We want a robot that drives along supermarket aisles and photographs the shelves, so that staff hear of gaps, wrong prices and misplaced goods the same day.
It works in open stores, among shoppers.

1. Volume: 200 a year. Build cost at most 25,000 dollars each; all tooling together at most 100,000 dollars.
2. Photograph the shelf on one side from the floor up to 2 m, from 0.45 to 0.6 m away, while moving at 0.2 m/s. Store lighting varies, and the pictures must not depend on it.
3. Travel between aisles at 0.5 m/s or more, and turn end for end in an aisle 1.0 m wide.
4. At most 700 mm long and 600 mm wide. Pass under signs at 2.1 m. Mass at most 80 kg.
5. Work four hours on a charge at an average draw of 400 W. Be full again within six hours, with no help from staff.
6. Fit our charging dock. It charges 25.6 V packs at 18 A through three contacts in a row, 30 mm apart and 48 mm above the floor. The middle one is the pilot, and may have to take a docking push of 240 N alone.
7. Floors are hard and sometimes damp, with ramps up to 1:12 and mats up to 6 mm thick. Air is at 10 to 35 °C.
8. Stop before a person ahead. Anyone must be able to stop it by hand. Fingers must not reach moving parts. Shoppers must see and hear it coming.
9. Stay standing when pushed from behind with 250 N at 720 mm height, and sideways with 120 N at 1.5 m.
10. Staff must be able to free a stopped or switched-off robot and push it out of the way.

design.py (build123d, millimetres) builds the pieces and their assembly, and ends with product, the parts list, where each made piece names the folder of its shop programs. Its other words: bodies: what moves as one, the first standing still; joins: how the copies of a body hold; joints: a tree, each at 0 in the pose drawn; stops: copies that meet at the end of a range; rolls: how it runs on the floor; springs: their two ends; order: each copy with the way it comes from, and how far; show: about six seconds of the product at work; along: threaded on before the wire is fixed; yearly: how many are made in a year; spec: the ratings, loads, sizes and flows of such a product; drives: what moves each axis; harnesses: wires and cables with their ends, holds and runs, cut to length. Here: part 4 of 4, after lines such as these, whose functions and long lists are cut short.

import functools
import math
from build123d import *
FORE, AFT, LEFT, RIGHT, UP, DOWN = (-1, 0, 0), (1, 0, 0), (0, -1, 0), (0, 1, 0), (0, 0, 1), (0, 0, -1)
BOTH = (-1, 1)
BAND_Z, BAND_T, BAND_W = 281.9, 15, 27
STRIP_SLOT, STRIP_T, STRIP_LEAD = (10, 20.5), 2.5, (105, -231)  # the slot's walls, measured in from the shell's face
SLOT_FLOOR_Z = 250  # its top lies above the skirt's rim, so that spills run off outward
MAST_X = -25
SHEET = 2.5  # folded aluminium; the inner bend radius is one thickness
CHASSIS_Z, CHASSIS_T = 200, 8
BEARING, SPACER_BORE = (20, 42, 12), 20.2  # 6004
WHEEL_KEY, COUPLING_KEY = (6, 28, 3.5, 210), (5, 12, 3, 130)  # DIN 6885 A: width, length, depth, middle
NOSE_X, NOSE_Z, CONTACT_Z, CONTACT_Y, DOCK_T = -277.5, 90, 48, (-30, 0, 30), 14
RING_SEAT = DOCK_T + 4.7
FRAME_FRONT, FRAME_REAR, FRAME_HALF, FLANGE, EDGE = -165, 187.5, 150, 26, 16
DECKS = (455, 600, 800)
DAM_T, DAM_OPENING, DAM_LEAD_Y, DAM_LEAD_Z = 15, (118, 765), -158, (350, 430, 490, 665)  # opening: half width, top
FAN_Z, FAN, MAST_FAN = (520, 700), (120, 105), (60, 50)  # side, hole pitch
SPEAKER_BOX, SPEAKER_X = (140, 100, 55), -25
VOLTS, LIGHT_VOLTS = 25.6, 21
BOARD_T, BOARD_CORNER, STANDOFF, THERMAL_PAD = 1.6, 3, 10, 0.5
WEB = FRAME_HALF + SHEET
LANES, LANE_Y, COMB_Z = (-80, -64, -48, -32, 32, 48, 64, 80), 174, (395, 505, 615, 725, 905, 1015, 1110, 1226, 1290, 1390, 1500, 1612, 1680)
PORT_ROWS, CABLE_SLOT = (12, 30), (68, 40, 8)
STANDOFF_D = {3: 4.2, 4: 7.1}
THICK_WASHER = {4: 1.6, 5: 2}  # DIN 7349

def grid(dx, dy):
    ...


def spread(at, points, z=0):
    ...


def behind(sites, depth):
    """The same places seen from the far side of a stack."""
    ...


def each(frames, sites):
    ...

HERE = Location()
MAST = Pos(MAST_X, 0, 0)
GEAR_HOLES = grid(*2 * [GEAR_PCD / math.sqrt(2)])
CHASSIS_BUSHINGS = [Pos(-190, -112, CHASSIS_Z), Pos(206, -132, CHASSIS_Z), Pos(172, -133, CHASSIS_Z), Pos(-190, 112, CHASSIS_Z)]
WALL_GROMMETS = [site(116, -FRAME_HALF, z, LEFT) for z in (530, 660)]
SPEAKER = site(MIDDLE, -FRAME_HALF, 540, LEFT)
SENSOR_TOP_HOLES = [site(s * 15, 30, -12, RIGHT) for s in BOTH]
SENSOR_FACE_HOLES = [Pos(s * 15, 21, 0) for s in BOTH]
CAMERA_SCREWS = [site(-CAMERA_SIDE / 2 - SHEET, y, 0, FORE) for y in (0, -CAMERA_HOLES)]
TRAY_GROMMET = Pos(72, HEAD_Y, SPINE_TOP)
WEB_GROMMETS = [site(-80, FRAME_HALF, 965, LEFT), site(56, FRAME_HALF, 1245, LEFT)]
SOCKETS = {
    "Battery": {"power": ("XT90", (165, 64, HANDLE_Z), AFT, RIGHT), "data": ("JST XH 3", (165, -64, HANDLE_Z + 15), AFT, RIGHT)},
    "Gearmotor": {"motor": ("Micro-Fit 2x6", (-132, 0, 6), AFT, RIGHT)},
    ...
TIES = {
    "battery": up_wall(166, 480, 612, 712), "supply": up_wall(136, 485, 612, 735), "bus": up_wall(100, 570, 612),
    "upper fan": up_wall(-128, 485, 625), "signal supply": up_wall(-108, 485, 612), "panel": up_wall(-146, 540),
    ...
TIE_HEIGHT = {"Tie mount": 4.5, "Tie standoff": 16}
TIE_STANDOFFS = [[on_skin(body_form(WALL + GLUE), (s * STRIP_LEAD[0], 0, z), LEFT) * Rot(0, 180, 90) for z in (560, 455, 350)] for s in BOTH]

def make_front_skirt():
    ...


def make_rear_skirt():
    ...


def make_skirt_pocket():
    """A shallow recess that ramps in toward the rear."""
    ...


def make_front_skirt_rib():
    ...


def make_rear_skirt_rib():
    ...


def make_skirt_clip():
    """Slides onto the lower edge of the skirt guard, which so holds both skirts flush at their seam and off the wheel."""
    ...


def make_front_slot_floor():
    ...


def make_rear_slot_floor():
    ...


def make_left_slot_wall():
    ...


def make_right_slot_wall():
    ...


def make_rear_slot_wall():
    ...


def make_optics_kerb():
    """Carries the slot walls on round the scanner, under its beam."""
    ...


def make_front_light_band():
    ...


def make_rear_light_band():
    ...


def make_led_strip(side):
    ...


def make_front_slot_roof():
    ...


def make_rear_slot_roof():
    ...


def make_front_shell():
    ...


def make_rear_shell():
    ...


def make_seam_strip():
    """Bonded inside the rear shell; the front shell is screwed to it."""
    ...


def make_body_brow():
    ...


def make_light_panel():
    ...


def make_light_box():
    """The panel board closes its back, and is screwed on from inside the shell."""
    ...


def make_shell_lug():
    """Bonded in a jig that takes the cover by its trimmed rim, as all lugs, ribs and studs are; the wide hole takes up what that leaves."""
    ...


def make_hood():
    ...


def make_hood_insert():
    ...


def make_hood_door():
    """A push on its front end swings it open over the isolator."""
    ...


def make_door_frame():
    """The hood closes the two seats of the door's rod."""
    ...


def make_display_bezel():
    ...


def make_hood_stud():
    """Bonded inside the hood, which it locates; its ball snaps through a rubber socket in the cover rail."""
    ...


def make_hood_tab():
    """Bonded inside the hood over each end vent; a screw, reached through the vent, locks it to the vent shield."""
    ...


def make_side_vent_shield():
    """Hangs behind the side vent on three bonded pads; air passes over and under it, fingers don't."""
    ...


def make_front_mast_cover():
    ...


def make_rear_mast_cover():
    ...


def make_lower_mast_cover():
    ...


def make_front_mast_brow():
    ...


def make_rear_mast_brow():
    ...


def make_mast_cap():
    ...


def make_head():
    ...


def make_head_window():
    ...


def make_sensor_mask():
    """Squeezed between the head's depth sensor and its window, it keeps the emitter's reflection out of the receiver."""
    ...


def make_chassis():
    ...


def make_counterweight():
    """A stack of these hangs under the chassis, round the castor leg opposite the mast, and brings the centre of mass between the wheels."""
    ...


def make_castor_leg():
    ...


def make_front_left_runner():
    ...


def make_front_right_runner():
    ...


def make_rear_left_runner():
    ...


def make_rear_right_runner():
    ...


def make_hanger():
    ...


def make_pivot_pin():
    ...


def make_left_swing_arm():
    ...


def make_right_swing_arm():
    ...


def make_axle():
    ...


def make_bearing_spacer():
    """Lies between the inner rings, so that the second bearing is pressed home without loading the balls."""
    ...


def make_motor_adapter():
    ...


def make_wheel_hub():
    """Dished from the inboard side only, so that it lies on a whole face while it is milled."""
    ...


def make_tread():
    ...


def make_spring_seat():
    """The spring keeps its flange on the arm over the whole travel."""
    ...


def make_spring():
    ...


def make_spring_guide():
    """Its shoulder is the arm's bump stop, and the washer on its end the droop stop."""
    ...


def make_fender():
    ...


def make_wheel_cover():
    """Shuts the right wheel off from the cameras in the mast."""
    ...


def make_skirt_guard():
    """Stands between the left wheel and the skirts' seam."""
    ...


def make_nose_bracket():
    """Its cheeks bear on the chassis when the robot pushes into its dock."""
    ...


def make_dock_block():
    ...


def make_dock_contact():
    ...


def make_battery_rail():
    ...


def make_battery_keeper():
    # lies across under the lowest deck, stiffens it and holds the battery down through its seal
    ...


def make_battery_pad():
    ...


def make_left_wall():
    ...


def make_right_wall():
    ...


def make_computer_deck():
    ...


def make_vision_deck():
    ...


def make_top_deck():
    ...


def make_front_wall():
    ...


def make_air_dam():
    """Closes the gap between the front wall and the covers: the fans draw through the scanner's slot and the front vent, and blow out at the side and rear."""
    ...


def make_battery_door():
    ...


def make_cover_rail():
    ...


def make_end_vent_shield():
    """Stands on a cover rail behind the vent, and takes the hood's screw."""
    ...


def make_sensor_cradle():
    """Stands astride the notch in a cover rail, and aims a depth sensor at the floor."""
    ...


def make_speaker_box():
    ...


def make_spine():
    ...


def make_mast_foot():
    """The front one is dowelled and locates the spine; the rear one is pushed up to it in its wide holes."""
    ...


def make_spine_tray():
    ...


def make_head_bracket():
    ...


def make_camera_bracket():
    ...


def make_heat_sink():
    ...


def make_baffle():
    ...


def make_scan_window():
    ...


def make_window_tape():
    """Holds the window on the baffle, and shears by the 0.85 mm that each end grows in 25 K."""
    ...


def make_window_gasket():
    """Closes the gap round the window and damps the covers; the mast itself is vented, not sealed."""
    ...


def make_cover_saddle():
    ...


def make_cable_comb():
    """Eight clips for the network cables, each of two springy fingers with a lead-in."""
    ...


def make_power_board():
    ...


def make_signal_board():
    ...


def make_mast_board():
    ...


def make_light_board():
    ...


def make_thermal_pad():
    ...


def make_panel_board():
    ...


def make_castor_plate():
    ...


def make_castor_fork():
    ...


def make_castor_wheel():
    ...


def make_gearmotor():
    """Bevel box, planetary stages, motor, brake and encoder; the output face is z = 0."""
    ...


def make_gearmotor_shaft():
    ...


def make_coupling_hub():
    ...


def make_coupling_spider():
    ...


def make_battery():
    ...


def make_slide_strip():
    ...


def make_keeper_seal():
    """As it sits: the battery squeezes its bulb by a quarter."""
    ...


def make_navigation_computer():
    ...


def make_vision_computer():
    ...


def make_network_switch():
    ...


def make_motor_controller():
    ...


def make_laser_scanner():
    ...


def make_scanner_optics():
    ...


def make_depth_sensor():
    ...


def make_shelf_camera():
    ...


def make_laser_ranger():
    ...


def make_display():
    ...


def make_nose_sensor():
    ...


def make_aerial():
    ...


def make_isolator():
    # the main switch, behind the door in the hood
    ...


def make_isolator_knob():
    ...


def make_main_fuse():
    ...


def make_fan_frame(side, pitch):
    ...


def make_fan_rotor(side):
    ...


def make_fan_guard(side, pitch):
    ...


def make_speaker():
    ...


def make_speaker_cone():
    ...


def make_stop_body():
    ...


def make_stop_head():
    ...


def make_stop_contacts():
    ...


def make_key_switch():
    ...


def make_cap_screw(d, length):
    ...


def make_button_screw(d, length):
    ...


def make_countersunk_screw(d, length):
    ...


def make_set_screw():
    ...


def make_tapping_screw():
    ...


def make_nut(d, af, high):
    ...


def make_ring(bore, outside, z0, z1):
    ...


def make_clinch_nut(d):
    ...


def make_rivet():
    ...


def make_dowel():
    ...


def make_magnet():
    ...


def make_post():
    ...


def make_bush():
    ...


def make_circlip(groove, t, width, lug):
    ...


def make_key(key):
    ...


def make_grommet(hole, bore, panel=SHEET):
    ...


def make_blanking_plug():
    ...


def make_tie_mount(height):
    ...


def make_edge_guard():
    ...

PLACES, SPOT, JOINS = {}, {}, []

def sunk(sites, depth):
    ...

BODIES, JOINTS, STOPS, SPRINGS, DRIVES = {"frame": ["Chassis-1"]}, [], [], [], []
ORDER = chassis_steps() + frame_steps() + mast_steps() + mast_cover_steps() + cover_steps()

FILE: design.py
# ======== Wiring
# LIVE     25.6 V, 27 A   battery, 40 A main fuse, power board J1; the dock charges it at 18 A through J7, an ideal diode and a 25 A fuse
# VBAT     25.6 V, 27 A   behind the isolator, whose lead is soldered in (J12), so that only J1 takes the battery's plug; 590 W with every load at its rating
# DRIVE    25.6 V, 8 A    the motor controller, which drives both motors and brakes and reads their Hall sensors and encoders
# NAV, VISION, POE   2.5, 7 and 2 A   the computers and the switch, which feed cameras, rangers and depth sensors over their network cables
# MAST     25.6 V, 3 A    mast board: the scan lights' 21 V converter and the mast fan
# SAFE     25.6 V, 0.1 A  stop button, key switch and both stop relays, which pass the scanner's safety outputs to the motor controller's safe-stop inputs
# AUX      25.6 V, 1.2 A  body fans, laser scanner and the 12 V converter
# +12V     1.3 A          signal board: light band, front panel and loudspeaker
# Three RS-485 lines leave the navigation computer: to the motor controller, to the battery, and to the signal and mast boards.
# The controller's safe-motion module compares each wheel's encoder with its Hall sensors, holds the speed under a limit, and picks the scanner's field over two antivalent pairs:
#   transit    ahead to 0.63 m/s                              0.4 m before the skirt
#   scan       ahead to 0.2 m/s                               0.15 m
#   dock       ahead to 0.03 m/s, for 0.2 m at most           the same, with the dock's outline left out
#   back off   turning, or 0.3 m astern; 0.1 m/s at corners   the front flanks only, so that what stopped the robot doesn't hold it
# Starts are ramps of 0.5 m/s2. A stop is a watched ramp of 1 m/s2 (SS1); then the torque goes off and the brakes fall in. At a standstill the back-off field may be chosen.

CUT_LENGTHS = {  # free lengths between the ends and holds of each harness, in the order of its runs
    "Left motor": [160, 100], "Right motor": [160, 100], "Nose sensor": [160, 146, 100], "Dock": [78, 80, 100, 125, 215, 70, 53, 70],
    "Drive supply": [85, 120, 55, 220, 75, 115], "Drive bus": [215, 91, 220], "Battery": [54, 185, 79, 105, 77], "Isolator": [140, 133, 101, 140],
    "Battery data": [175], "Scanner fields": [105, 125, 220], "Supply": [95, 80, 70, 53, 60, 135, 130, 135, 200, 135, 170, 165, 105, 100, 90, 65, 115], "Signal bus": [190, 43, 60],
    "Scanner supply": [190, 140], "Lower fan": [55, 195], "Upper fan": [100, 141, 195], "Signal supply": [55, 128, 85], "Speaker": [65],
    "Front band": [160, 106, 106, 60], "Rear band": [145, 106, 106, 60], "Panel": [200, 200], "Scanner data": [145, 81, 135], "Front sensor": [200],
    "Rear sensor": [210], "Computer link": [225], "Camera uplink": [200], "Display": [345, 560], "Aerial": [380], "Shelf camera 1": [165, 111, 111, 111, 105],
    "Shelf camera 2": [165, 111, 90], "Shelf camera 3": [165, 115], "Laser ranger 1": [165, 111, 111, 111, 140], "Shelf camera 4": [150, 90],
    "Shelf camera 5": [150, 110, 96, 105], "Shelf camera 6": [150, 110, 96, 117, 65, 150], "Shelf camera 7": [150, 110, 96, 117, 65, 101, 111, 155],
    "Laser ranger 2": [150, 110, 96, 117, 65, 101, 111, 95], "Depth sensor 4": [150, 110, 96, 117, 65, 100], "Depth sensor 5": [150, 110, 96, 117, 65, 100],
    "Depth sensor 3": [150, 110, 96, 117, 65, 101, 111, 113, 69, 175], "Upper lights": [95, 275], "Lower lights": [85, 290], "Light link 1": [180],
    "Light link 2": [180], "Light link 4": [180], "Light link 5": [180], "Mast fan": [70, 116, 151, 151, 125], "Stop button": [85, 210, 90, 205],
}
HARNESSES = []
POWER_PCB, SIGNAL_PCB, MAST_PCB, NAVIGATION, VISION = "Power board-1", "Signal board-1", "Mast board-1", "Navigation computer-1", "Vision computer-1"


def spot(at, *offset):
    return tuple(round(v, 2) for v in (at * Pos(*offset)).position)


def way_in(frame, way):
    return tuple(round(v, 4) for v in (frame * Pos(*way)).position - frame.position)


def end_on(copy, by, at, out, row, **more):
    """A wire's end, given in the frame of the unit that it goes to."""
    return {"on": copy, "by": by, "at": spot(SPOT[copy], *at), "out": way_in(SPOT[copy], out), "row": way_in(SPOT[copy], row), **more}


def port(copy, name, **more):
    return end_on(copy, *SOCKETS[copy.rsplit("-", 1)[0]][name], **more)


def header(board, ref):
    return {"board": board, "ref": ref, "keyed": "by a label on the lead"}


def tied(lane, d):
    piece, sites = TIES[lane]
    return [{"tie": piece + "-1", "at": spot(at, 0, 0, d / 2 + 0.2), "along": way_in(at, AFT)} for at in each(PLACES[piece], sites)]


def mounted(k, d, piece="Tie mount"):
    at = PLACES[piece][k]
    return {"tie": f"{piece}-{k + 1}", "at": spot(at, 0, 0, TIE_HEIGHT[piece] + d / 2 + 0.2), "along": way_in(at, AFT)}


def fork(at, along):
    return {"at": at, "along": along}


def braided(*stops):
    return {"via": stops, "cover": "braid"}


def harness(name, after, ends, *runs, **content):
    """A run lists ends by name, holds, and points that it is led past; the cut lengths go in between."""
    holds, laid, lengths = {}, [], iter(CUT_LENGTHS.get(name, ()))
    for run in runs:
        run, via = run if isinstance(run, dict) else {"via": run}, []
        for k, stop in enumerate(run["via"], 1):
            if isinstance(stop, dict):
                key = next((key for key in holds if holds[key] is stop), f"h{len(holds) + 1}")
                holds[key], stop = stop, key
            via += [stop, next(lengths, 0)] if isinstance(stop, str) and k < len(run["via"]) else [stop]
        laid.append({**run, "via": via})
    HARNESSES.append({"name": name, "after": after, "ends": ends, "holds": holds, "runs": laid, **content})


def wires(a, b, size, amps, *cores):
    """One wire from pin to pin for each "net colour"."""
    return [[core.split()[0], f"{a}.{pin}", f"{b}.{pin}", f"{size} {core.split()[1]}", amps] for pin, core in enumerate(cores, 1)]


def lead(name, after, a, route, b, size, amps, *cores, cover="twisted"):
    harness(name, after, {"a": a, "b": b}, {"via": ["a", *route, "b"], "cover": cover}, wires=wires("a", "b", size, amps, *cores))


def patch_lead(name, after, a, route, b, kind="slim Cat6", d=4, amps=0.3):
    harness(name, after, {"a": a, "b": b}, ["a", *route, "b"], cables=[{"kind": kind, "d": d, "from": "a", "to": "b", "amps": amps}])


MAIN_AMPS, CHARGE_AMPS = 27, 18
BUS = ("AWG26", 0.1, "A white", "B blue", "GND black")
KEY_WIRES = ("ARMED green", "RESET blue", "KEEP violet", "RELEASE grey")


def wire_chassis():
    motor = ("U yellow", "V green", "W blue", "BRAKE+ red", "BRAKE- black", "+5V orange", "0V grey", "HALL1 brown", "HALL2 violet", "HALL3 white", "ENC_A pink", "ENC_B white-black")
    for k, (s, side) in enumerate(zip(BOTH, ("left", "right"))):
        ends = {"a": port(f"Gearmotor-{k + 1}", "motor"), "b": port("Motor controller-1", side)}
        harness(side.capitalize() + " motor", "Battery rail-1", ends, braided("a", (-95, s * 92, 104), (-72, s * 90, 170), mounted(k, 8), "b"),
                wires=wires("a", "b", "AWG20 silicone", 4.2, *motor)[:3] + wires("a", "b", "AWG26 silicone", 0.4, *motor)[3:])
    lead("Nose sensor", "Battery rail-1", end_on("Nose sensor-1", "lead", (0, 0, -22), DOWN, AFT), [(-225, 0, 100), (-205, 0, 175), mounted(2, 4), mounted(3, 4)],
         port("Motor controller-1", "nose"), "AWG26", 0.1, "+5V brown", "RANGE black", "0V blue", cover="sleeve")
    x, y, z = CHASSIS_BUSHINGS[3].position
    lead("Scanner fields", "Battery rail-1", port("Motor controller-1", "fields"), [mounted(6, 5), mounted(7, 5), (x + 6, y - 8, 174), (x, y, z), (x - 20, y, 222), (-244, 80, 224)],
         port("Laser scanner-1", "fields"), "AWG24", 0.02, "FIELD_A1 white", "FIELD_A2 brown", "FIELD_B1 green", "FIELD_B2 yellow", "GND black", cover="sleeve")
    rings = {f"c{k}": end_on(f"Dock contact-{k}", "ring M5", (0, 0, RING_SEAT), way_in(Rot(0, 0, turn), FORE), UP) for k, turn in enumerate((0, -35, -35), 1)}
    join, parting, (x, y, z) = fork((-228, -52, 90), UP), fork((-56, -162, 275), UP), CHASSIS_BUSHINGS[0].position
    harness("Dock", "Battery-1", {**rings, "board": header(POWER_PCB, "J7"), "pilot": header(POWER_PCB, "J13")},
            *[[ring, (NOSE_X + 24, at - 26, CONTACT_Z + 14 * (at >= 0)), join] for ring, at in zip(rings, CONTACT_Y)],
            [join, (-203, -44, 160), mounted(4, 10), (x, y + 8, 168), (x, y, z), (x + 6, y - 25, 235), (-160, -160, 240), *tied("dock", 10), parting], [parting, "board"], [parting, "pilot"],
            wires=[["GND", "c3.1", "board.1", "AWG12 silicone black", CHARGE_AMPS], ["DOCK", "c1.1", "board.2", "AWG12 silicone red", CHARGE_AMPS],
                   ["PILOT", "c2.1", "pilot.1", "AWG22 silicone yellow", 0.1]])
    ends = {"supply": header(POWER_PCB, "J6"), "relays": header(POWER_PCB, "J14"), **{name: port("Motor controller-1", name) for name in ("power", "safety")}}
    join, mount, (x, y, z) = fork((85, -162, 258), AFT), mounted(5, 9), CHASSIS_BUSHINGS[1].position
    harness("Drive supply", "Battery-1", ends, ["supply", join], ["relays", (32, -178, 300), join], braided(join, *tied("drive", 9), (195, -158, 245), (x, y, z + 15), (x, y, 174), mount),
            [mount, "power"], [mount, (226, -10, 180), "safety"],
            wires=[*wires("supply", "power", "AWG14 silicone", 8, "GND black", "DRIVE red"), *wires("relays", "safety", "AWG24", 0.8, "STO1 yellow", "STO2 orange", "RELEASE grey", "GND black")])
    x, y, z = CHASSIS_BUSHINGS[2].position
    lead("Drive bus", "Power board-1", port(NAVIGATION, "drive"), [(125, -42, 485), (150, -105, 440), *tied("drive bus", 3), (x, y, z + 15), (x, y, 176), (203, -90, 182), (206, -54, 177)],
         port("Motor controller-1", "bus"), *BUS)


def wire_supply():
    ends = {"pack": port("Battery-1", "power"), "board": header(POWER_PCB, "J1"),
            "fuse in": end_on("Main fuse-1", "screw", (32, 0, 12), AFT, RIGHT), "fuse out": end_on("Main fuse-1", "screw", (-32, 0, 12), FORE, RIGHT)}
    near, far = fork((238, 4, 390), LEFT), fork((206, -160, 366), FORE)
    harness("Battery", "@battery door", ends, ["pack", near, (236, -125, 375), far, "board"], [near, (234, -16, 362), (212, -8, 338), "fuse in"], ["fuse out", (220, -135, 345), far],
            wires=[[net, a, b, "AWG8 silicone " + colour, MAIN_AMPS] for net, a, b, colour in
                   (("GND", "pack.1", "board.1", "black"), ("PACK", "pack.2", "fuse in.1", "red"), ("LIVE", "fuse out.1", "board.2", "red"))])
    lead("Isolator", "Isolator-1", {"board": POWER_PCB, "ref": "J12", "out": LEFT}, [(112, -196, 388), (160, -172, 410), *tied("battery", 13), (150, -172, 754)],
         end_on("Isolator-1", "screw", (25, 0, 19), AFT, RIGHT, pitch=12), "AWG8 silicone", MAIN_AMPS, "VBAT orange", "LIVE red", cover="ties")
    lead("Battery data", "Battery-1", port("Battery-1", "data"), [(200, -92, 428), (150, -62, 466)], port(NAVIGATION, "battery"), *BUS)

    outlets = ("J2", "J5", "J3", "J4", "J15")
    ends = {**{ref: header(POWER_PCB, ref) for ref in outlets}, "bus out": header(SIGNAL_PCB, "J3"),
            "navigation": port(NAVIGATION, "power", fitted_in_place=True), "vision": port(VISION, "power", fitted_in_place=True), "switch": port("Network switch-1", "power"),
            "mast": header(MAST_PCB, "J1"), "mast bus": header(MAST_PCB, "J2"), "stop loop": header(MAST_PCB, "J7")}
    (low, middle, high), (deck, side), (web,) = tied("supply", 9), tied("top deck", 8), tied("mast supply", 7)
    x, y, (z0, z1) = WALL_GROMMETS[0].position.X, -FRAME_HALF, (at.position.Z for at in WALL_GROMMETS)
    harness("Supply", "@mast", ends, *[[ref, low] for ref in outlets], [low, middle, high, (130, -156, 806), deck, (104, -30, 805), side, (90, 125, 812), web],
            [low, (x + 8, y - 20, z0 - 4), (x + 2, y, z0 - 2), (x, -95, 495), "navigation"], [middle, (x + 8, y - 20, z1 - 4), (x, y, z1), (x, -95, 668), "vision"],
            ["bus out", (110, -162, 688), high], [deck, (60, -75, 815), "switch"], [web, (72, 138, 925), "mast"], [web, (62, 138, 912), "mast bus"], [web, (76, 139, 940), "stop loop"],
            wires=[*wires("J2", "navigation", "AWG18", 2.5, "NAV red", "GND black"), *wires("J3", "vision", "AWG16", 7, "VISION red", "GND black"),
                   *wires("J4", "switch", "AWG18", 2, "POE red", "GND black"), *wires("J5", "mast", "AWG18", 3, "MAST red", "GND black"),
                   *wires("J15", "stop loop", "AWG24", 0.8, "SAFE red", "STOP1 yellow", "STOP2 orange", *KEY_WIRES), *wires("bus out", "mast bus", *BUS)])
    lead("Signal bus", "Battery-1", port(NAVIGATION, "bus", fitted_in_place=True), [(x, -66, 505), (x - 3, -125, z0 + 3), (x - 3, y - 12, z0 + 3), *tied("bus", 3), (95, -160, 638)],
         header(SIGNAL_PCB, "J2"), *BUS)

def wire_body():
    aux = ("AUX red", "GND black")
    fans = [end_on(f"Fan frame-{k}", "lead", (-FAN[0] / 2, 35, 5), FORE, RIGHT) for k in (1, 2)]
    dam = [[(FRAME_FRONT + x, DAM_LEAD_Y, z) for x in (4, -DAM_T - 8)] for z in DAM_LEAD_Z]
    lead("Scanner supply", "Battery-1", header(POWER_PCB, "J8"), [*dam[0], (-190, -120, 342), *tied("scanner supply", 4), (-186, -78, 232)], port("Laser scanner-1", "power"),
         "AWG24", 0.3, *aux, "OSSD1 yellow", "OSSD2 orange", cover="sleeve")
    lead("Lower fan", "Battery-1", header(POWER_PCB, "J9"), [*tied("lower fan", 3), *dam[1], (-189, -115, 442), (-174, -80, 465)], fans[0], "AWG24", 0.2, *aux)
    lead("Upper fan", "Battery-1", header(POWER_PCB, "J10"), [(-124, -160, 425), *tied("upper fan", 3), *dam[3], (-189, -115, 665)], fans[1], "AWG24", 0.2, *aux)
    lead("Signal supply", "Battery-1", header(POWER_PCB, "J11"), [*tied("signal supply", 4), (-98, -160, 638)], header(SIGNAL_PCB, "J1"), "AWG22", 1.3, "+12V yellow", "GND black", "AWAKE green")
    lead("Speaker", "Speaker-1", header(SIGNAL_PCB, "J7"), [spot(SPEAKER, SPEAKER_X, SPEAKER_BOX[1] / 2, 14)], end_on("Speaker-1", "solder", (0, 27, -20), DOWN, AFT), "AWG24", 0.3, "SOUND white", "GND black")
    for s, end, ref, over in ((-1, "Front", "J4", (-70, -180, 670)), (1, "Rear", "J6", (88, -185, 655))):
        x, ties = s * STRIP_LEAD[0], [mounted(PLACES["Tie standoff"].index(at), 3, "Tie standoff") for at in TIE_STANDOFFS[s > 0]]
        lead(end + " band", f"@{end.lower()} shell", header(SIGNAL_PCB, ref), [over, *ties],
             end_on(end + " LED strip-1", "solder", (x, STRIP_LEAD[1], BAND_Z + 12), UP, AFT), "AWG24", 0.35, "+12V red", end.upper() + "_BAND black")
    lead("Panel", "Battery-1", header(SIGNAL_PCB, "J5"), [(-100, -175, 655), (-148, -165, 590), *tied("panel", 3), *dam[2], (-215, -90, 465)], header("Panel board-1", "J1"),
         "AWG24", 0.25, "+12V red", "PANEL black")

    patch_lead("Scanner data", "Battery-1", port("Laser scanner-1", "data"), [(-196, 92, 226), (-178, 98, 262), *tied("scanner data", 4), (-200, 94, 465), (-185, 92, 490)], port(NAVIGATION, "scanner"))
    patch_lead("Front sensor", "Battery-1", port("Depth sensor-1", "data", exit=LEFT, after="Depth sensor-1"), [(-218, -80, 555), (-205, -92, 495)], port(NAVIGATION, "front"))
    patch_lead("Rear sensor", "Battery-1", port("Depth sensor-2", "data"), [(225, 0, 500)], port(NAVIGATION, "rear"))
    patch_lead("Computer link", "Battery-1", port(NAVIGATION, "link"), [(140, 35, 510), (140, 35, 630)], port(VISION, "link"))
    patch_lead("Camera uplink", "Battery-1", port(VISION, "cameras"), [(138, 66, 715), (135, 28, 812)], port("Network switch-1", "uplink"))
    loop = [(165, -105, 755), (172, -45, 760), (176, -10, 650), (180, 45, 630), (228, 76, 690)]  # long enough for the hood's whole way off
    patch_lead("Display", "Battery-1", port(NAVIGATION, "display"), [(150, 55, 500), (165, -60, 560), (155, -110, 610), *tied("display", 4), *loop], port("Display-1", "data"), "USB cable", 4, 1)
    patch_lead("Aerial", "Battery-1", end_on("Aerial-1", "lead", (0, 26.4, 5), RIGHT, AFT), [(155, 12, 795), (160, -15, 700), (135, -19, 520)], port(NAVIGATION, "radio"), "RG174 coax", 2.8, 0.01)


def up_mast(x, y, z):
    return MAST_X + x, y, z


def wire_mast():
    drops = [("Shelf camera-1", -64, UP), ("Shelf camera-2", -48, UP), ("Shelf camera-3", 64, DOWN), ("Laser ranger-1", 48, UP),
             ("Shelf camera-4", -48, DOWN), ("Shelf camera-5", 48, DOWN), ("Shelf camera-6", -64, DOWN), ("Shelf camera-7", 64, DOWN), ("Laser ranger-2", -32, DOWN),
             ("Depth sensor-4", -80, LEFT), ("Depth sensor-5", 80, LEFT), ("Depth sensor-3", 32, None)]  # unit, lane, the way its angled plug points
    for unit_name, x, leaves in drops:
        end = port(unit_name, "data", **({"exit": way_in(SPOT[unit_name], leaves) if leaves in (UP, DOWN) else leaves} if leaves else {"fitted_in_place": True}))
        rising = end["at"][2] > DECKS[2]
        z = DECKS[2] + PORT_ROWS[rising]
        clips = [{"by": f"Cable comb-{k}", "at": up_mast(x, LANE_Y, at), "along": UP} for k, at in enumerate(COMB_Z, 1) if (at - z) * (end["at"][2] + (60 if leaves == UP else -60) - at) > 0]
        route = [up_mast(x, WEB, z), *(clips if rising else clips[::-1]), *[spot(MAST * TRAY_GROMMET)] * (not leaves)]
        patch_lead(unit_name.replace("-", " "), "@mast", port("Network switch-1", ("up" if rising else "down", x)), route, end)

    x, _, z = WEB_GROMMETS[0].position
    for name, ref, light, link, s in (("Upper", "J3", 4, "J2", 1), ("Lower", "J4", 3, "J1", -1)):
        lead(name + " lights", "Mast board-1", header(MAST_PCB, ref), [*tied(name.lower() + " lights", 3), up_mast(x + 2 * s, 140, z + 4), up_mast(x + 10, 190, z + 4 * s), up_mast(x + 24, 252, z + 12 * s)],
             header(f"Light board-{light}", link), "AWG24", 1.5, f"{name.upper()}>LIGHT red", f"{name.upper()}_RETURN>RETURN black")
    for k, amps in ((1, 0.5), (2, 1), (4, 1), (5, 0.5)):
        lead(f"Light link {k}", "Mast board-1", header(f"Light board-{k}", "J1"), [], header(f"Light board-{k + 1}", "J2"), "AWG24", amps, "LIGHT red", "RETURN black")
    lead("Mast fan", "Mast fan frame-1", header(MAST_PCB, "J5"), tied("mast fan", 3), end_on("Mast fan frame-1", "lead", (15, -MAST_FAN[0] / 2, 5), LEFT, AFT), "AWG26", 0.1, "FUSED red", "FAN black")
    x, _, z = WEB_GROMMETS[1].position
    ends = {"board": header(MAST_PCB, "J6"), **{name: end_on(piece + " contacts-1", "screw", (0, 0, -47), DOWN, RIGHT, pitch=5) for name, piece in (("stop", "Stop button"), ("key", "Key switch"))}}
    parting = fork(up_mast(44, 214, 1190), DOWN)
    harness("Stop button", "Mast board-1", ends, {"via": ["board", *tied("stop button", 5), up_mast(x, 138, z), up_mast(x, 200, z), parting], "cover": "twisted"},
            [parting, up_mast(35, 225, 1155), "stop"], {"via": [parting, up_mast(35, 212, 1045), "key"], "cover": "twisted"},
            wires=[*wires("board", "stop", "AWG24", 0.1, "SAFE red", "STOP1 yellow", "SAFE brown", "STOP2 orange"),
                   *[[core.split()[0], f"board.{pin + 4}", f"key.{pin}", "AWG24 " + core.split()[1], 0.8] for pin, core in enumerate(KEY_WIRES, 1)]])


wire_chassis()
wire_supply()
wire_body()
wire_mast()

# ======== Parts list

WHITE, GREY, DARK = "#e9ece6 plastic", "#7c8591 plastic", "#26282c plastic"
MADE = {
    ("PC-ABS V0", WHITE): ["Front shell", "Rear shell", "Hood", "Front mast cover", "Rear mast cover", "Lower mast cover"],
    ("ABS", GREY): ["Front skirt", "Rear skirt"],
    ("ABS", "#141a2c plastic"): ["Front slot floor", "Rear slot floor", "Front slot roof", "Rear slot roof", "Left slot wall", "Right slot wall", "Rear slot wall", "Optics kerb"],
    ("acrylic", "#f4f6ff plastic"): ["Front light band", "Rear light band", "Light panel"],
    ("acrylic", "clear"): ["Scan window"],
    ("acrylic", "#101014 plastic"): ["Head window"],
    ("resin", "#101014 plastic"): ["Hood insert"],
    ("PA12", WHITE): ["Body brow", "Front mast brow", "Rear mast brow", "Mast cap", "Hood door", "Door frame", "Seam strip", "Light box", "Cover saddle",
                      "Front skirt rib", "Rear skirt rib", "Skirt clip", "Wheel cover"],
    ("PA12", GREY): ["Skirt pocket"],
    ("PA12", DARK): ["Display bezel", "Dock block", "Sensor cradle", "Shell lug", "Hood stud", "Hood tab", "Side vent shield"],
    ("ABS", DARK): ["Head", "Speaker box"],
    ("PA6", DARK): ["Cable comb"],
    ("aluminium 5052-H32", "aluminium"): ["Left wall", "Right wall", "Front wall", "Computer deck", "Vision deck", "Top deck", "Cover rail", "Fender", "Nose bracket", "Spine", "Spine tray", "Head bracket", "Camera bracket"],
    ("aluminium 5052-H32", "black anodised aluminium"): ["Baffle", "End vent shield"],
    ("aluminium 6061-T6", "black anodised aluminium"): ["Wheel hub"],
    ("aluminium 6061-T6", "aluminium"): ["Chassis", "Hanger", "Left swing arm", "Right swing arm", "Motor adapter", "Bearing spacer", "Mast foot", "Battery door"],
    ("aluminium 6063-T6", "aluminium"): ["Battery rail", "Battery keeper", "Heat sink", "Castor leg"],
    ("mild steel S235", "black paint"): ["Counterweight", "Skirt guard"],
    ("structural steel S355", "black paint"): ["Front left runner", "Front right runner", "Rear left runner", "Rear right runner"],
    ("steel C45", "blackened steel"): ["Axle"],
    ("stainless steel 303", "stainless steel"): ["Pivot pin", "Spring guide"],
    ("spring steel", "steel"): ["Spring"],
    ("acetal (POM)", "black plastic"): ["Spring seat"],
    ("brass C360", "nickel"): ["Dock contact"],
    ("TPU", "#3a3c40 plastic"): ["Tread"],
    ("FR4", "#b3261e plastic"): ["Power board", "Signal board", "Mast board"],
    ("FR4", "white plastic"): ["Light board", "Panel board"],
    ("silicone", "grey rubber"): ["Thermal pad"],
    ("foam", "black foam"): ["Battery pad", "Window gasket", "Air dam", "Sensor mask"],
}


def tapped(sites, d, pitch, depth, male=False):
    return [{"male": male, "d": d, "pitch": pitch, "from": list(at.position), "to": list((at * Pos(0, 0, -depth)).position)} for at in sites]


def unit(name, material, finish, grams, **more):
    return {"bought": name, "material": material, "finish": finish, "grams": grams, **more}


CASTOR = "apparatus castor with a 65 x 22 polyurethane wheel, 22 offset and a 60 x 60 swivel plate, 60 kg"
GEARMOTOR = "brushless gear motor 24 V 100 W 3000 rpm, right-angle planetary gearbox 50:1, spring-applied brake, Hall sensors, 1000-line encoder"
COUPLING = "jaw coupling size 14, 30 x 50, keyed bores 14, 12.5 N m"
LIDAR = "safety laser scanner 24 V 6 W, 270 degrees, four protective fields to 5 m, two pairs of field inputs, two safety outputs (OSSD), Ethernet"
STOP_BUTTON = "emergency stop switch for a 22 mm hole, mushroom head 40, twist to release, two NC contacts"
KEY_SWITCH = "key switch for a 22 mm hole, three positions, stays left, springs back from right, two NO contacts"
LOUDSPEAKER = "speech loudspeaker, square frame 78, 8 ohm, 10 W"
BATTERY_SWITCH = "battery isolator switch 48 V 100 A"
BIG_FAN, SMALL_FAN = "axial fan 120 x 120 x 25, 24 V 3.6 W, 135 m3/h", "axial fan 60 x 60 x 25, 24 V 2 W, 38 m3/h"
OPTIC_THREADS = tapped(sunk(CAMERA_SCREWS, SHEET), 3, 0.5, 6.5)
BOUGHT = {
    "Tie standoff": unit("self-adhesive cable tie standoff 19 x 19 x 16", "PA6", "white plastic", 2),
    "Castor plate": unit(CASTOR, "zinc steel", "zinc steel", 153),
    "Castor fork": unit(CASTOR, "zinc steel", "zinc steel", 194),
    "Castor wheel": unit(CASTOR, "polyurethane", "dark grey plastic", 87),
    "Gearmotor": unit(GEARMOTOR, "steel", "black paint", 2500, threads=tapped(spread(HERE, GEAR_HOLES), 5, 0.8, 13)),
    "Gearmotor shaft": unit(GEARMOTOR, "steel", "steel", 60),
    "Coupling hub": unit(COUPLING, "aluminium", "aluminium", 32),
    "Coupling spider": unit(COUPLING, "polyurethane", "red plastic", 5),
    "Battery": unit("LiFePO4 battery pack 25.6 V 80 Ah with two handles, protection board (BMS), thermistor and charge counter, RS-485", "steel", "dark grey paint", 22000),
    "Slide strip": unit("self-adhesive UHMW-PE wear strip 25 x 3, 400 long", "PE", "white plastic", 28),
    "Keeper seal": unit("self-adhesive sponge edge seal for a 3 mm edge, bulb 10 high, 250 long", "foam", "black foam", 18),
    "Navigation computer": unit("industrial computer 24 V 65 W with PoE ports, inertial sensor and Wi-Fi", "aluminium", "dark grey paint", 3200),
    "Vision computer": unit("industrial computer with graphics processor 24 V 180 W", "aluminium", "dark grey paint", 5200),
    "Network switch": unit("PoE network switch, 17 ports, 24 V 50 W", "steel", "light grey paint", 950),
    "Motor controller": unit("two-channel brushless motor controller 24 V, 2 x 10 A, brake outputs and release input, RS-485, with safe-motion module (SS1, STO, SBC, SLS, SDI, SLI, four safe outputs)", "aluminium", "black paint", 570),
    "Laser scanner": unit(LIDAR, "aluminium", "#d9a400 paint", 600, threads=tapped(behind(spread(HERE, grid(60, 60)), 0), 5, 0.8, 12)),
    "Scanner optics": unit(LIDAR, "PC", "black plastic", 200),
    "Depth sensor": unit("time-of-flight depth sensor, field 105 x 78 degrees, PoE, 3 W", "aluminium", "black paint", 80, threads=tapped(SENSOR_TOP_HOLES + SENSOR_FACE_HOLES, 3, 0.5, 7)),
    "Shelf camera": unit("machine-vision camera 29 x 29, 12 MP, PoE, 3 W, with 6 mm C-mount lens", "aluminium", "black paint", 120, threads=OPTIC_THREADS),
    "Laser ranger": unit("laser distance sensor 0.1 to 4 m, PoE, 2 W", "aluminium", "black paint", 70, threads=OPTIC_THREADS),
    "Display": unit("9 inch LCD display, USB-C, 5 V 5 W", "glass", "#0c1016 plastic", 380),
    "Nose sensor": unit("M18 infrared distance sensor 5 V", "brass", "black plastic", 35, threads=tapped([Pos(0, 0, 24)], 18, 1, 46, True)),
    "Aerial": unit("self-adhesive Wi-Fi puck aerial with coaxial lead", "ABS", "black plastic", 45),
    "Isolator": unit(BATTERY_SWITCH, "PA6", "black plastic", 120),
    "Isolator knob": unit(BATTERY_SWITCH, "PA6", "red plastic", 12),
    "Main fuse": unit("covered fuse holder with screw terminals and a 40 A bolt-down (MIDI) fuse", "PA6", "black plastic", 50),
    "Fan frame": unit(BIG_FAN, "PBT", "black plastic", 100),
    "Fan rotor": unit(BIG_FAN, "PBT", "dark grey plastic", 70),
    "Mast fan frame": unit(SMALL_FAN, "PBT", "black plastic", 35),
    "Mast fan rotor": unit(SMALL_FAN, "PBT", "dark grey plastic", 22),
    "Fan guard": unit("wire finger guard 120 x 120", "steel", "chrome", 28),
    "Mast fan guard": unit("wire finger guard 60 x 60", "steel", "chrome", 9),
    "Magnet": unit("neodymium disc magnet 5 x 3, 4 N", "NdFeB", "nickel", 0.45),
    "Striker": unit("steel striker disc 5 x 3 for a magnet catch", "steel", "nickel", 0.46),
    "Speaker": unit(LOUDSPEAKER, "zinc steel", "zinc steel", 175),
    "Speaker cone": unit(LOUDSPEAKER, "paper", "black paper", 3),
    "Stop button body": unit(STOP_BUTTON, "PA6", "yellow plastic", 14, threads=tapped([Pos(0, 0, -0.5)], 22, 1.5, 12.5, True)),
    "Stop button head": unit(STOP_BUTTON, "PA6", "red plastic", 14),
    "Stop button nut": unit(STOP_BUTTON, "PA6", "grey plastic", 4, threads=tapped([Pos(0, 0, 6)], 22, 1.5, 6)),
    "Stop button contacts": unit(STOP_BUTTON, "PA6", "grey plastic", 28),
    "Key switch": unit(KEY_SWITCH, "zinc alloy", "chrome", 36, threads=tapped([Pos(0, 0, -0.5)], 22, 1.5, 12.5, True)),
    "Key switch nut": unit(KEY_SWITCH, "PA6", "grey plastic", 4, threads=tapped([Pos(0, 0, 6)], 22, 1.5, 6)),
    "Key switch contacts": unit(KEY_SWITCH, "PA6", "grey plastic", 28),
    "Front LED strip": unit("self-adhesive LED strip 12 V 4 W, 10 x 2.5, 770 long", "silicone", "white plastic", 25),
    "Rear LED strip": unit("self-adhesive LED strip 12 V 4 W, 10 x 2.5, 880 long", "silicone", "white plastic", 28),
    "Bearing outer ring": {"bought": "BEARING 6004"},
    "Bearing inner ring": {"bought": "BEARING 6004"},
    "Pivot bush": unit("flanged sintered bush 12 x 18 x 12, flange 24 x 3", "sintered bronze", "bronze", 15),
    "Circlip 20": unit("shaft circlip DIN 471 20 x 1.2, groove 19 x 1.3", "spring steel", "blackened steel", 1.3),
    "Circlip 12": unit("shaft circlip DIN 471 12 x 1, groove 11.5 x 1.1", "spring steel", "blackened steel", 0.5),
    "Key 6x6x28": unit("round-ended key 6 x 6 x 28 to DIN 6885", "steel C45", "steel", 7.6),
    "Key 5x5x12": unit("round-ended key 5 x 5 x 12 to DIN 6885", "steel C45", "steel", 2.1),
    "Washer 8x30": unit("thick washer M8 x 30 x 4", "steel", "zinc steel", 20),
    "Washer 6x30": unit("penny washer M6 x 30 x 2", "steel", "zinc steel", 10.6),
    "Washer 5x15": unit("thick washer M5 x 15 x 2", "steel", "zinc steel", 2.4),
    "Washer 4x12": unit("thick washer M4 x 12 x 1.6", "steel", "zinc steel", 1.2),
    "Lock washer M8": unit("wedge-locking washer pair M8, 13.5 x 2.5", "steel", "zinc steel", 1.6),
    "Lock washer M6": unit("wedge-locking washer pair M6, 10.8 x 1.8", "steel", "zinc steel", 0.8),
    "Post": unit("hexagon standoff M5 x 50, male and female", "aluminium", "black paint", 12, threads=tapped([HERE], 5, 0.8, 12) + tapped([Pos(0, 0, CHASSIS_Z - SLOT_FLOOR_Z)], 5, 0.8, 8, True)),
    "Rivet": unit("closed-end blind rivet 4 x 9.5, dome head, grip 3.5 to 5", "aluminium", "aluminium", 0.8, set=True),
    "Chassis grommet": unit("rubber grommet for a 22 mm hole, 22 x 18, 8 mm panel", "rubber", "black rubber", 3),
    "Grommet 30": unit("rubber grommet for a 30 mm hole, 30 x 24, 2.5 mm panel", "rubber", "black rubber", 3),
    "Grommet 20": unit("rubber grommet for a 20 mm hole, 20 x 15, 2.5 mm panel", "rubber", "black rubber", 2),
    "Stud socket": unit("rubber grommet for a ball stud, 12 x 7, 2.5 mm panel", "rubber", "black rubber", 1),
    "Blanking plug": unit("rubber blanking grommet for an 18 mm hole, 3 mm panel", "rubber", "black rubber", 2),
    "Window tape": unit("double-sided acrylic foam glazing tape 7 x 1.5, 3.2 m", "acrylic foam", "black foam", 24),
    "Edge guard": unit("oblong rubber grommet 68 x 40, 2.5 mm panel", "rubber", "black rubber", 3),
    "Tie mount": unit("self-adhesive cable tie mount 19 x 19", "PA6", "black plastic", 1),
    "Nut M18": unit("thin sensor nut M18 x 1", "brass", "nickel", 8, threads=tapped([Pos(0, 0, 4)], 18, 1, 4)),
    "Nut M5": {"bought": "ISO4032 M5"},
    "Set screw": {"bought": "ISO4026 M5x12"},
    "Dowel": {"bought": "ISO2338 6x14"},
    "Tapping screw": {"bought": "TAPPING 2.9x9.5"},
    "Insert M4": {"bought": "INSERT M4x6"},
    "Insert M5": {"bought": "INSERT M5x8"},
    # machine screws in metal without a lock washer come with a locking patch (DIN 267-28), which their names leave out
    **{name: {"bought": f"{standard} {name.split()[-1]}"} for name in PLACES
       for kind, standard in (("Cap screw", "ISO4762"), ("Button screw", "ISO7380"), ("Countersunk screw", "ISO10642"), ("Clinch nut", "CLINCH"), ("Standoff", "STANDOFF")) if name.startswith(kind)},
}


def copies(name, piece):
    return [at * piece for at in PLACES[name]]


if __name__ == "__main__":
    assembly = Compound(children=[
        *copies("Front shell", make_front_shell()),  # Front shell
        *copies("Rear shell", make_rear_shell()),  # Rear shell
        *copies("Hood", make_hood()),  # Hood
        *copies("Front mast cover", make_front_mast_cover()),  # Front mast cover
        *copies("Rear mast cover", make_rear_mast_cover()),  # Rear mast cover
        *copies("Lower mast cover", make_lower_mast_cover()),  # Lower mast cover
        *copies("Front skirt", make_front_skirt()),  # Front skirt
        *copies("Rear skirt", make_rear_skirt()),  # Rear skirt
        *copies("Front slot floor", make_front_slot_floor()),  # Front slot floor
        *copies("Rear slot floor", make_rear_slot_floor()),  # Rear slot floor
        *copies("Front slot roof", make_front_slot_roof()),  # Front slot roof
        *copies("Rear slot roof", make_rear_slot_roof()),  # Rear slot roof
        *copies("Front light band", make_front_light_band()),  # Front light band
        *copies("Rear light band", make_rear_light_band()),  # Rear light band
        *copies("Light panel", make_light_panel()),  # Light panel
        *copies("Scan window", make_scan_window()),  # Scan window
        *copies("Head window", make_head_window()),  # Head window
        *copies("Hood insert", make_hood_insert()),  # Hood insert
        *copies("Body brow", make_body_brow()),  # Body brow
        *copies("Front mast brow", make_front_mast_brow()),  # Front mast brow
        *copies("Rear mast brow", make_rear_mast_brow()),  # Rear mast brow
        *copies("Mast cap", make_mast_cap()),  # Mast cap
        *copies("Hood door", make_hood_door()),  # Hood door
        *copies("Door frame", make_door_frame()),  # Door frame
        *copies("Seam strip", make_seam_strip()),  # Seam strip
        *copies("Shell lug", make_shell_lug()),  # Shell lug
        *copies("Hood stud", make_hood_stud()),  # Hood stud
        *copies("Light box", make_light_box()),  # Light box
        *copies("Cover saddle", make_cover_saddle()),  # Cover saddle
        *copies("Skirt pocket", make_skirt_pocket()),  # Skirt pocket
        *copies("Display bezel", make_display_bezel()),  # Display bezel
        *copies("Dock block", make_dock_block()),  # Dock block
        *copies("Head", make_head()),  # Head
        *copies("Speaker box", make_speaker_box()),  # Speaker box
        *copies("Cable comb", make_cable_comb()),  # Cable comb
        *copies("Left wall", make_left_wall()),  # Left wall
        *copies("Right wall", make_right_wall()),  # Right wall
        *copies("Front wall", make_front_wall()),  # Front wall
        *copies("Computer deck", make_computer_deck()),  # Computer deck
        *copies("Vision deck", make_vision_deck()),  # Vision deck
        *copies("Top deck", make_top_deck()),  # Top deck
        *copies("Cover rail", make_cover_rail()),  # Cover rail
        *copies("Fender", make_fender()),  # Fender
        *copies("Nose bracket", make_nose_bracket()),  # Nose bracket
        *copies("Spine", make_spine()),  # Spine
        *copies("Spine tray", make_spine_tray()),  # Spine tray
        *copies("Head bracket", make_head_bracket()),  # Head bracket
        *copies("Camera bracket", make_camera_bracket()),  # Camera bracket
        *copies("Baffle", make_baffle()),  # Baffle
        *copies("Wheel hub", make_wheel_hub()),  # Wheel hub
        *copies("Chassis", make_chassis()),  # Chassis
        *copies("Hanger", make_hanger()),  # Hanger
        *copies("Left swing arm", make_left_swing_arm()),  # Left swing arm
        *copies("Right swing arm", make_right_swing_arm()),  # Right swing arm
        *copies("Motor adapter", make_motor_adapter()),  # Motor adapter
        *copies("Bearing spacer", make_bearing_spacer()),  # Bearing spacer
        *copies("Mast foot", make_mast_foot()),  # Mast foot
        *copies("Battery door", make_battery_door()),  # Battery door
        *copies("Battery rail", make_battery_rail()),  # Battery rail
        *copies("Battery keeper", make_battery_keeper()),  # Battery keeper
        *copies("Heat sink", make_heat_sink()),  # Heat sink
        *copies("Castor leg", make_castor_leg()),  # Castor leg
        *copies("Front left runner", make_front_left_runner()),  # Front left runner
        *copies("Front right runner", make_front_right_runner()),  # Front right runner
        *copies("Rear left runner", make_rear_left_runner()),  # Rear left runner
        *copies("Rear right runner", make_rear_right_runner()),  # Rear right runner
        *copies("Axle", make_axle()),  # Axle
        *copies("Pivot pin", make_pivot_pin()),  # Pivot pin
        *copies("Spring guide", make_spring_guide()),  # Spring guide
        *copies("Spring", make_spring()),  # Spring
        *copies("Spring seat", make_spring_seat()),  # Spring seat
        *copies("Dock contact", make_dock_contact()),  # Dock contact
        *copies("Tread", make_tread()),  # Tread
        *copies("Power board", make_power_board()),  # Power board
        *copies("Signal board", make_signal_board()),  # Signal board
        *copies("Mast board", make_mast_board()),  # Mast board
        *copies("Light board", make_light_board()),  # Light board
        *copies("Panel board", make_panel_board()),  # Panel board
        *copies("Thermal pad", make_thermal_pad()),  # Thermal pad
        *copies("Battery pad", make_battery_pad()),  # Battery pad
        *copies("Window gasket", make_window_gasket()),  # Window gasket
        *copies("Air dam", make_air_dam()),  # Air dam
        *copies("Counterweight", make_counterweight()),  # Counterweight
        *copies("Skirt guard", make_skirt_guard()),  # Skirt guard
        *copies("Front skirt rib", make_front_skirt_rib()),  # Front skirt rib
        *copies("Rear skirt rib", make_rear_skirt_rib()),  # Rear skirt rib
        *copies("Skirt clip", make_skirt_clip()),  # Skirt clip
        *copies("Wheel cover", make_wheel_cover()),  # Wheel cover
        *copies("Sensor cradle", make_sensor_cradle()),  # Sensor cradle
        *copies("Optics kerb", make_optics_kerb()),  # Optics kerb
        *copies("Left slot wall", make_left_slot_wall()),  # Left slot wall
        *copies("Right slot wall", make_right_slot_wall()),  # Right slot wall
        *copies("Rear slot wall", make_rear_slot_wall()),  # Rear slot wall
        *copies("Hood tab", make_hood_tab()),  # Hood tab
        *copies("End vent shield", make_end_vent_shield()),  # End vent shield
        *copies("Side vent shield", make_side_vent_shield()),  # Side vent shield
        *copies("Sensor mask", make_sensor_mask()),  # Sensor mask
        *copies("Window tape", make_window_tape()),  # Window tape
        *copies("Blanking plug", make_blanking_plug()),  # Blanking plug
        *copies("Tie standoff", make_tie_mount(TIE_HEIGHT["Tie standoff"])),  # Tie standoff
        *copies("Castor plate", make_castor_plate()),  # Castor plate
        *copies("Castor fork", make_castor_fork()),  # Castor fork
        *copies("Castor wheel", make_castor_wheel()),  # Castor wheel
        *copies("Gearmotor", make_gearmotor()),  # Gearmotor
        *copies("Gearmotor shaft", make_gearmotor_shaft()),  # Gearmotor shaft
        *copies("Coupling hub", make_coupling_hub()),  # Coupling hub
        *copies("Coupling spider", make_coupling_spider()),  # Coupling spider
        *copies("Battery", make_battery()),  # Battery
        *copies("Slide strip", make_slide_strip()),  # Slide strip
        *copies("Keeper seal", make_keeper_seal()),  # Keeper seal
        *copies("Navigation computer", make_navigation_computer()),  # Navigation computer
        *copies("Vision computer", make_vision_computer()),  # Vision computer
        *copies("Network switch", make_network_switch()),  # Network switch
        *copies("Motor controller", make_motor_controller()),  # Motor controller
        *copies("Laser scanner", make_laser_scanner()),  # Laser scanner
        *copies("Scanner optics", make_scanner_optics()),  # Scanner optics
        *copies("Depth sensor", make_depth_sensor()),  # Depth sensor
        *copies("Shelf camera", make_shelf_camera()),  # Shelf camera
        *copies("Laser ranger", make_laser_ranger()),  # Laser ranger
        *copies("Display", make_display()),  # Display
        *copies("Nose sensor", make_nose_sensor()),  # Nose sensor
        *copies("Aerial", make_aerial()),  # Aerial
        *copies("Isolator", make_isolator()),  # Isolator
        *copies("Isolator knob", make_isolator_knob()),  # Isolator knob
        *copies("Main fuse", make_main_fuse()),  # Main fuse
        *copies("Fan frame", make_fan_frame(*FAN)),  # Fan frame
        *copies("Fan rotor", make_fan_rotor(FAN[0])),  # Fan rotor
        *copies("Mast fan frame", make_fan_frame(*MAST_FAN)),  # Mast fan frame
        *copies("Mast fan rotor", make_fan_rotor(MAST_FAN[0])),  # Mast fan rotor
        *copies("Fan guard", make_fan_guard(*FAN)),  # Fan guard
        *copies("Mast fan guard", make_fan_guard(*MAST_FAN)),  # Mast fan guard
        *copies("Magnet", make_magnet()),  # Magnet
        *copies("Striker", make_magnet()),  # Striker
        *copies("Speaker", make_speaker()),  # Speaker
        *copies("Speaker cone", make_speaker_cone()),  # Speaker cone
        *copies("Stop button body", make_stop_body()),  # Stop button body
        *copies("Stop button head", make_stop_head()),  # Stop button head
        *copies("Stop button nut", make_ring(22, 29, 0, 6)),  # Stop button nut
        *copies("Stop button contacts", make_stop_contacts()),  # Stop button contacts
        *copies("Key switch", make_key_switch()),  # Key switch
        *copies("Key switch nut", make_ring(22, 29, 0, 6)),  # Key switch nut
        *copies("Key switch contacts", make_stop_contacts()),  # Key switch contacts
        *copies("Front LED strip", make_led_strip(-1)),  # Front LED strip
        *copies("Rear LED strip", make_led_strip(1)),  # Rear LED strip
        *copies("Bearing outer ring", make_ring(27.4, BEARING[1], 0, BEARING[2])),  # Bearing outer ring
        *copies("Bearing inner ring", make_ring(BEARING[0], 27, 0, BEARING[2])),  # Bearing inner ring
        *copies("Pivot bush", make_bush()),  # Pivot bush
        *copies("Circlip 20", make_circlip(19, 1.2, 2.6, 4)),  # Circlip 20
        *copies("Circlip 12", make_circlip(11.5, 1, 1.8, 3.3)),  # Circlip 12
        *copies("Key 6x6x28", make_key(WHEEL_KEY)),  # Key 6x6x28
        *copies("Key 5x5x12", make_key(COUPLING_KEY)),  # Key 5x5x12
        *copies("Washer 8x30", make_ring(8.4, 30, 0, 4)),  # Washer 8x30
        *copies("Washer 6x30", make_ring(6.4, 30, 0, 2)),  # Washer 6x30
        *copies("Washer 5x15", make_ring(5.3, 15, 0, THICK_WASHER[5])),  # Washer 5x15
        *copies("Washer 4x12", make_ring(4.3, 12, 0, THICK_WASHER[4])),  # Washer 4x12
        *copies("Lock washer M8", make_ring(8.7, 13.5, 0, 2.5)),  # Lock washer M8
        *copies("Lock washer M6", make_ring(6.5, 10.8, 0, 1.8)),  # Lock washer M6
        *copies("Post", make_post()),  # Post
        *copies("Rivet", make_rivet()),  # Rivet
        *copies("Chassis grommet", make_grommet(22, 18, CHASSIS_T)),  # Chassis grommet
        *copies("Grommet 30", make_grommet(30, 24)),  # Grommet 30
        *copies("Grommet 20", make_grommet(20, 15)),  # Grommet 20
        *copies("Stud socket", make_grommet(12, 7)),  # Stud socket
        *copies("Edge guard", make_edge_guard()),  # Edge guard
        *copies("Tie mount", make_tie_mount(TIE_HEIGHT["Tie mount"])),  # Tie mount
        *copies("Nut M18", make_nut(18, 24, 4)),  # Nut M18
        *copies("Nut M5", make_nut(5, 8, 4.7)),  # Nut M5
        *copies("Set screw", make_set_screw()),  # Set screw
        *copies("Dowel", make_dowel()),  # Dowel
        *copies("Tapping screw", make_tapping_screw()),  # Tapping screw
        *copies("Insert M4", make_ring(4, 5, -6, 0)),  # Insert M4
        *copies("Insert M5", make_ring(5, 6, -8, 0)),  # Insert M5
        *copies("Button screw M5x16", make_button_screw(5, 16)),  # Button screw M5x16
        *copies("Button screw M4x10", make_button_screw(4, 10)),  # Button screw M4x10
        *copies("Button screw M8x50", make_button_screw(8, 50)),  # Button screw M8x50
        *copies("Cap screw M6x10", make_cap_screw(6, 10)),  # Cap screw M6x10
        *copies("Cap screw M8x20", make_cap_screw(8, 20)),  # Cap screw M8x20
        *copies("Cap screw M5x60", make_cap_screw(5, 60)),  # Cap screw M5x60
        *copies("Cap screw M5x45", make_cap_screw(5, 45)),  # Cap screw M5x45
        *copies("Countersunk screw M6x20", make_countersunk_screw(6, 20)),  # Countersunk screw M6x20
        *copies("Cap screw M6x12", make_cap_screw(6, 12)),  # Cap screw M6x12
        *copies("Cap screw M6x14", make_cap_screw(6, 14)),  # Cap screw M6x14
        *copies("Cap screw M6x20", make_cap_screw(6, 20)),  # Cap screw M6x20
        *copies("Clinch nut M5", make_clinch_nut(5)),  # Clinch nut M5
        *copies("Standoff M3x10", make_ring(3, STANDOFF_D[3], 0, STANDOFF)),  # Standoff M3x10
        *copies("Clinch nut M4", make_clinch_nut(4)),  # Clinch nut M4
        *copies("Button screw M5x10", make_button_screw(5, 10)),  # Button screw M5x10
        *copies("Button screw M4x35", make_button_screw(4, 35)),  # Button screw M4x35
        *copies("Button screw M3x8", make_button_screw(3, 8)),  # Button screw M3x8
        *copies("Clinch nut M6", make_clinch_nut(6)),  # Clinch nut M6

        *copies("Standoff M4x10", make_ring(4, STANDOFF_D[4], 0, STANDOFF)),  # Standoff M4x10
        *copies("Cap screw M8x14", make_cap_screw(8, 14)),  # Cap screw M8x14
        *copies("Button screw M4x30", make_button_screw(4, 30)),  # Button screw M4x30
        *copies("Button screw M4x12", make_button_screw(4, 12)),  # Button screw M4x12
    ])

product = {
    "name": "Shelf-scanning robot",
    "yearly": 200,
    "pieces": {**{name: {"folder": name.lower().replace(" ", "_"), "material": material, "finish": finish} for (material, finish), names in MADE.items() for name in names}, **BOUGHT},
    "bodies": BODIES,
    "joins": JOINS,
    "joints": JOINTS,
    "stops": STOPS,
    "springs": SPRINGS,
    "drives": DRIVES,  # rated and peak are the controller's limits; motor and gearbox give 13 N m
    "rolls": {"along": FORE, "wheels": [["left wheel", "Tread-1"], ["right wheel", "Tread-2"], *[[name, *names] for name, names in BODIES.items() if name.endswith("castor")]]},
    "order": ORDER,
    "harnesses": HARNESSES,
    "show": [{"light": True, "seconds": 0.5}, {"move": {"roll": 650}, "seconds": 3.5}, {"move": {"roll": 900}, "seconds": 2}],
    "spec": {"grams": 80000,
             "size": [625, None, 1900], "volts": VOLTS, "watts": 400, "run_hours": 4,
             "loads": [{"on": "Dock contact-2", "newtons": 240, "way": AFT},  # both drives at their peak, against the dock
                       {"on": "Hood-1", "newtons": 250, "way": FORE, "at": [255, 0, 720]}]},  # pushed by hand
}
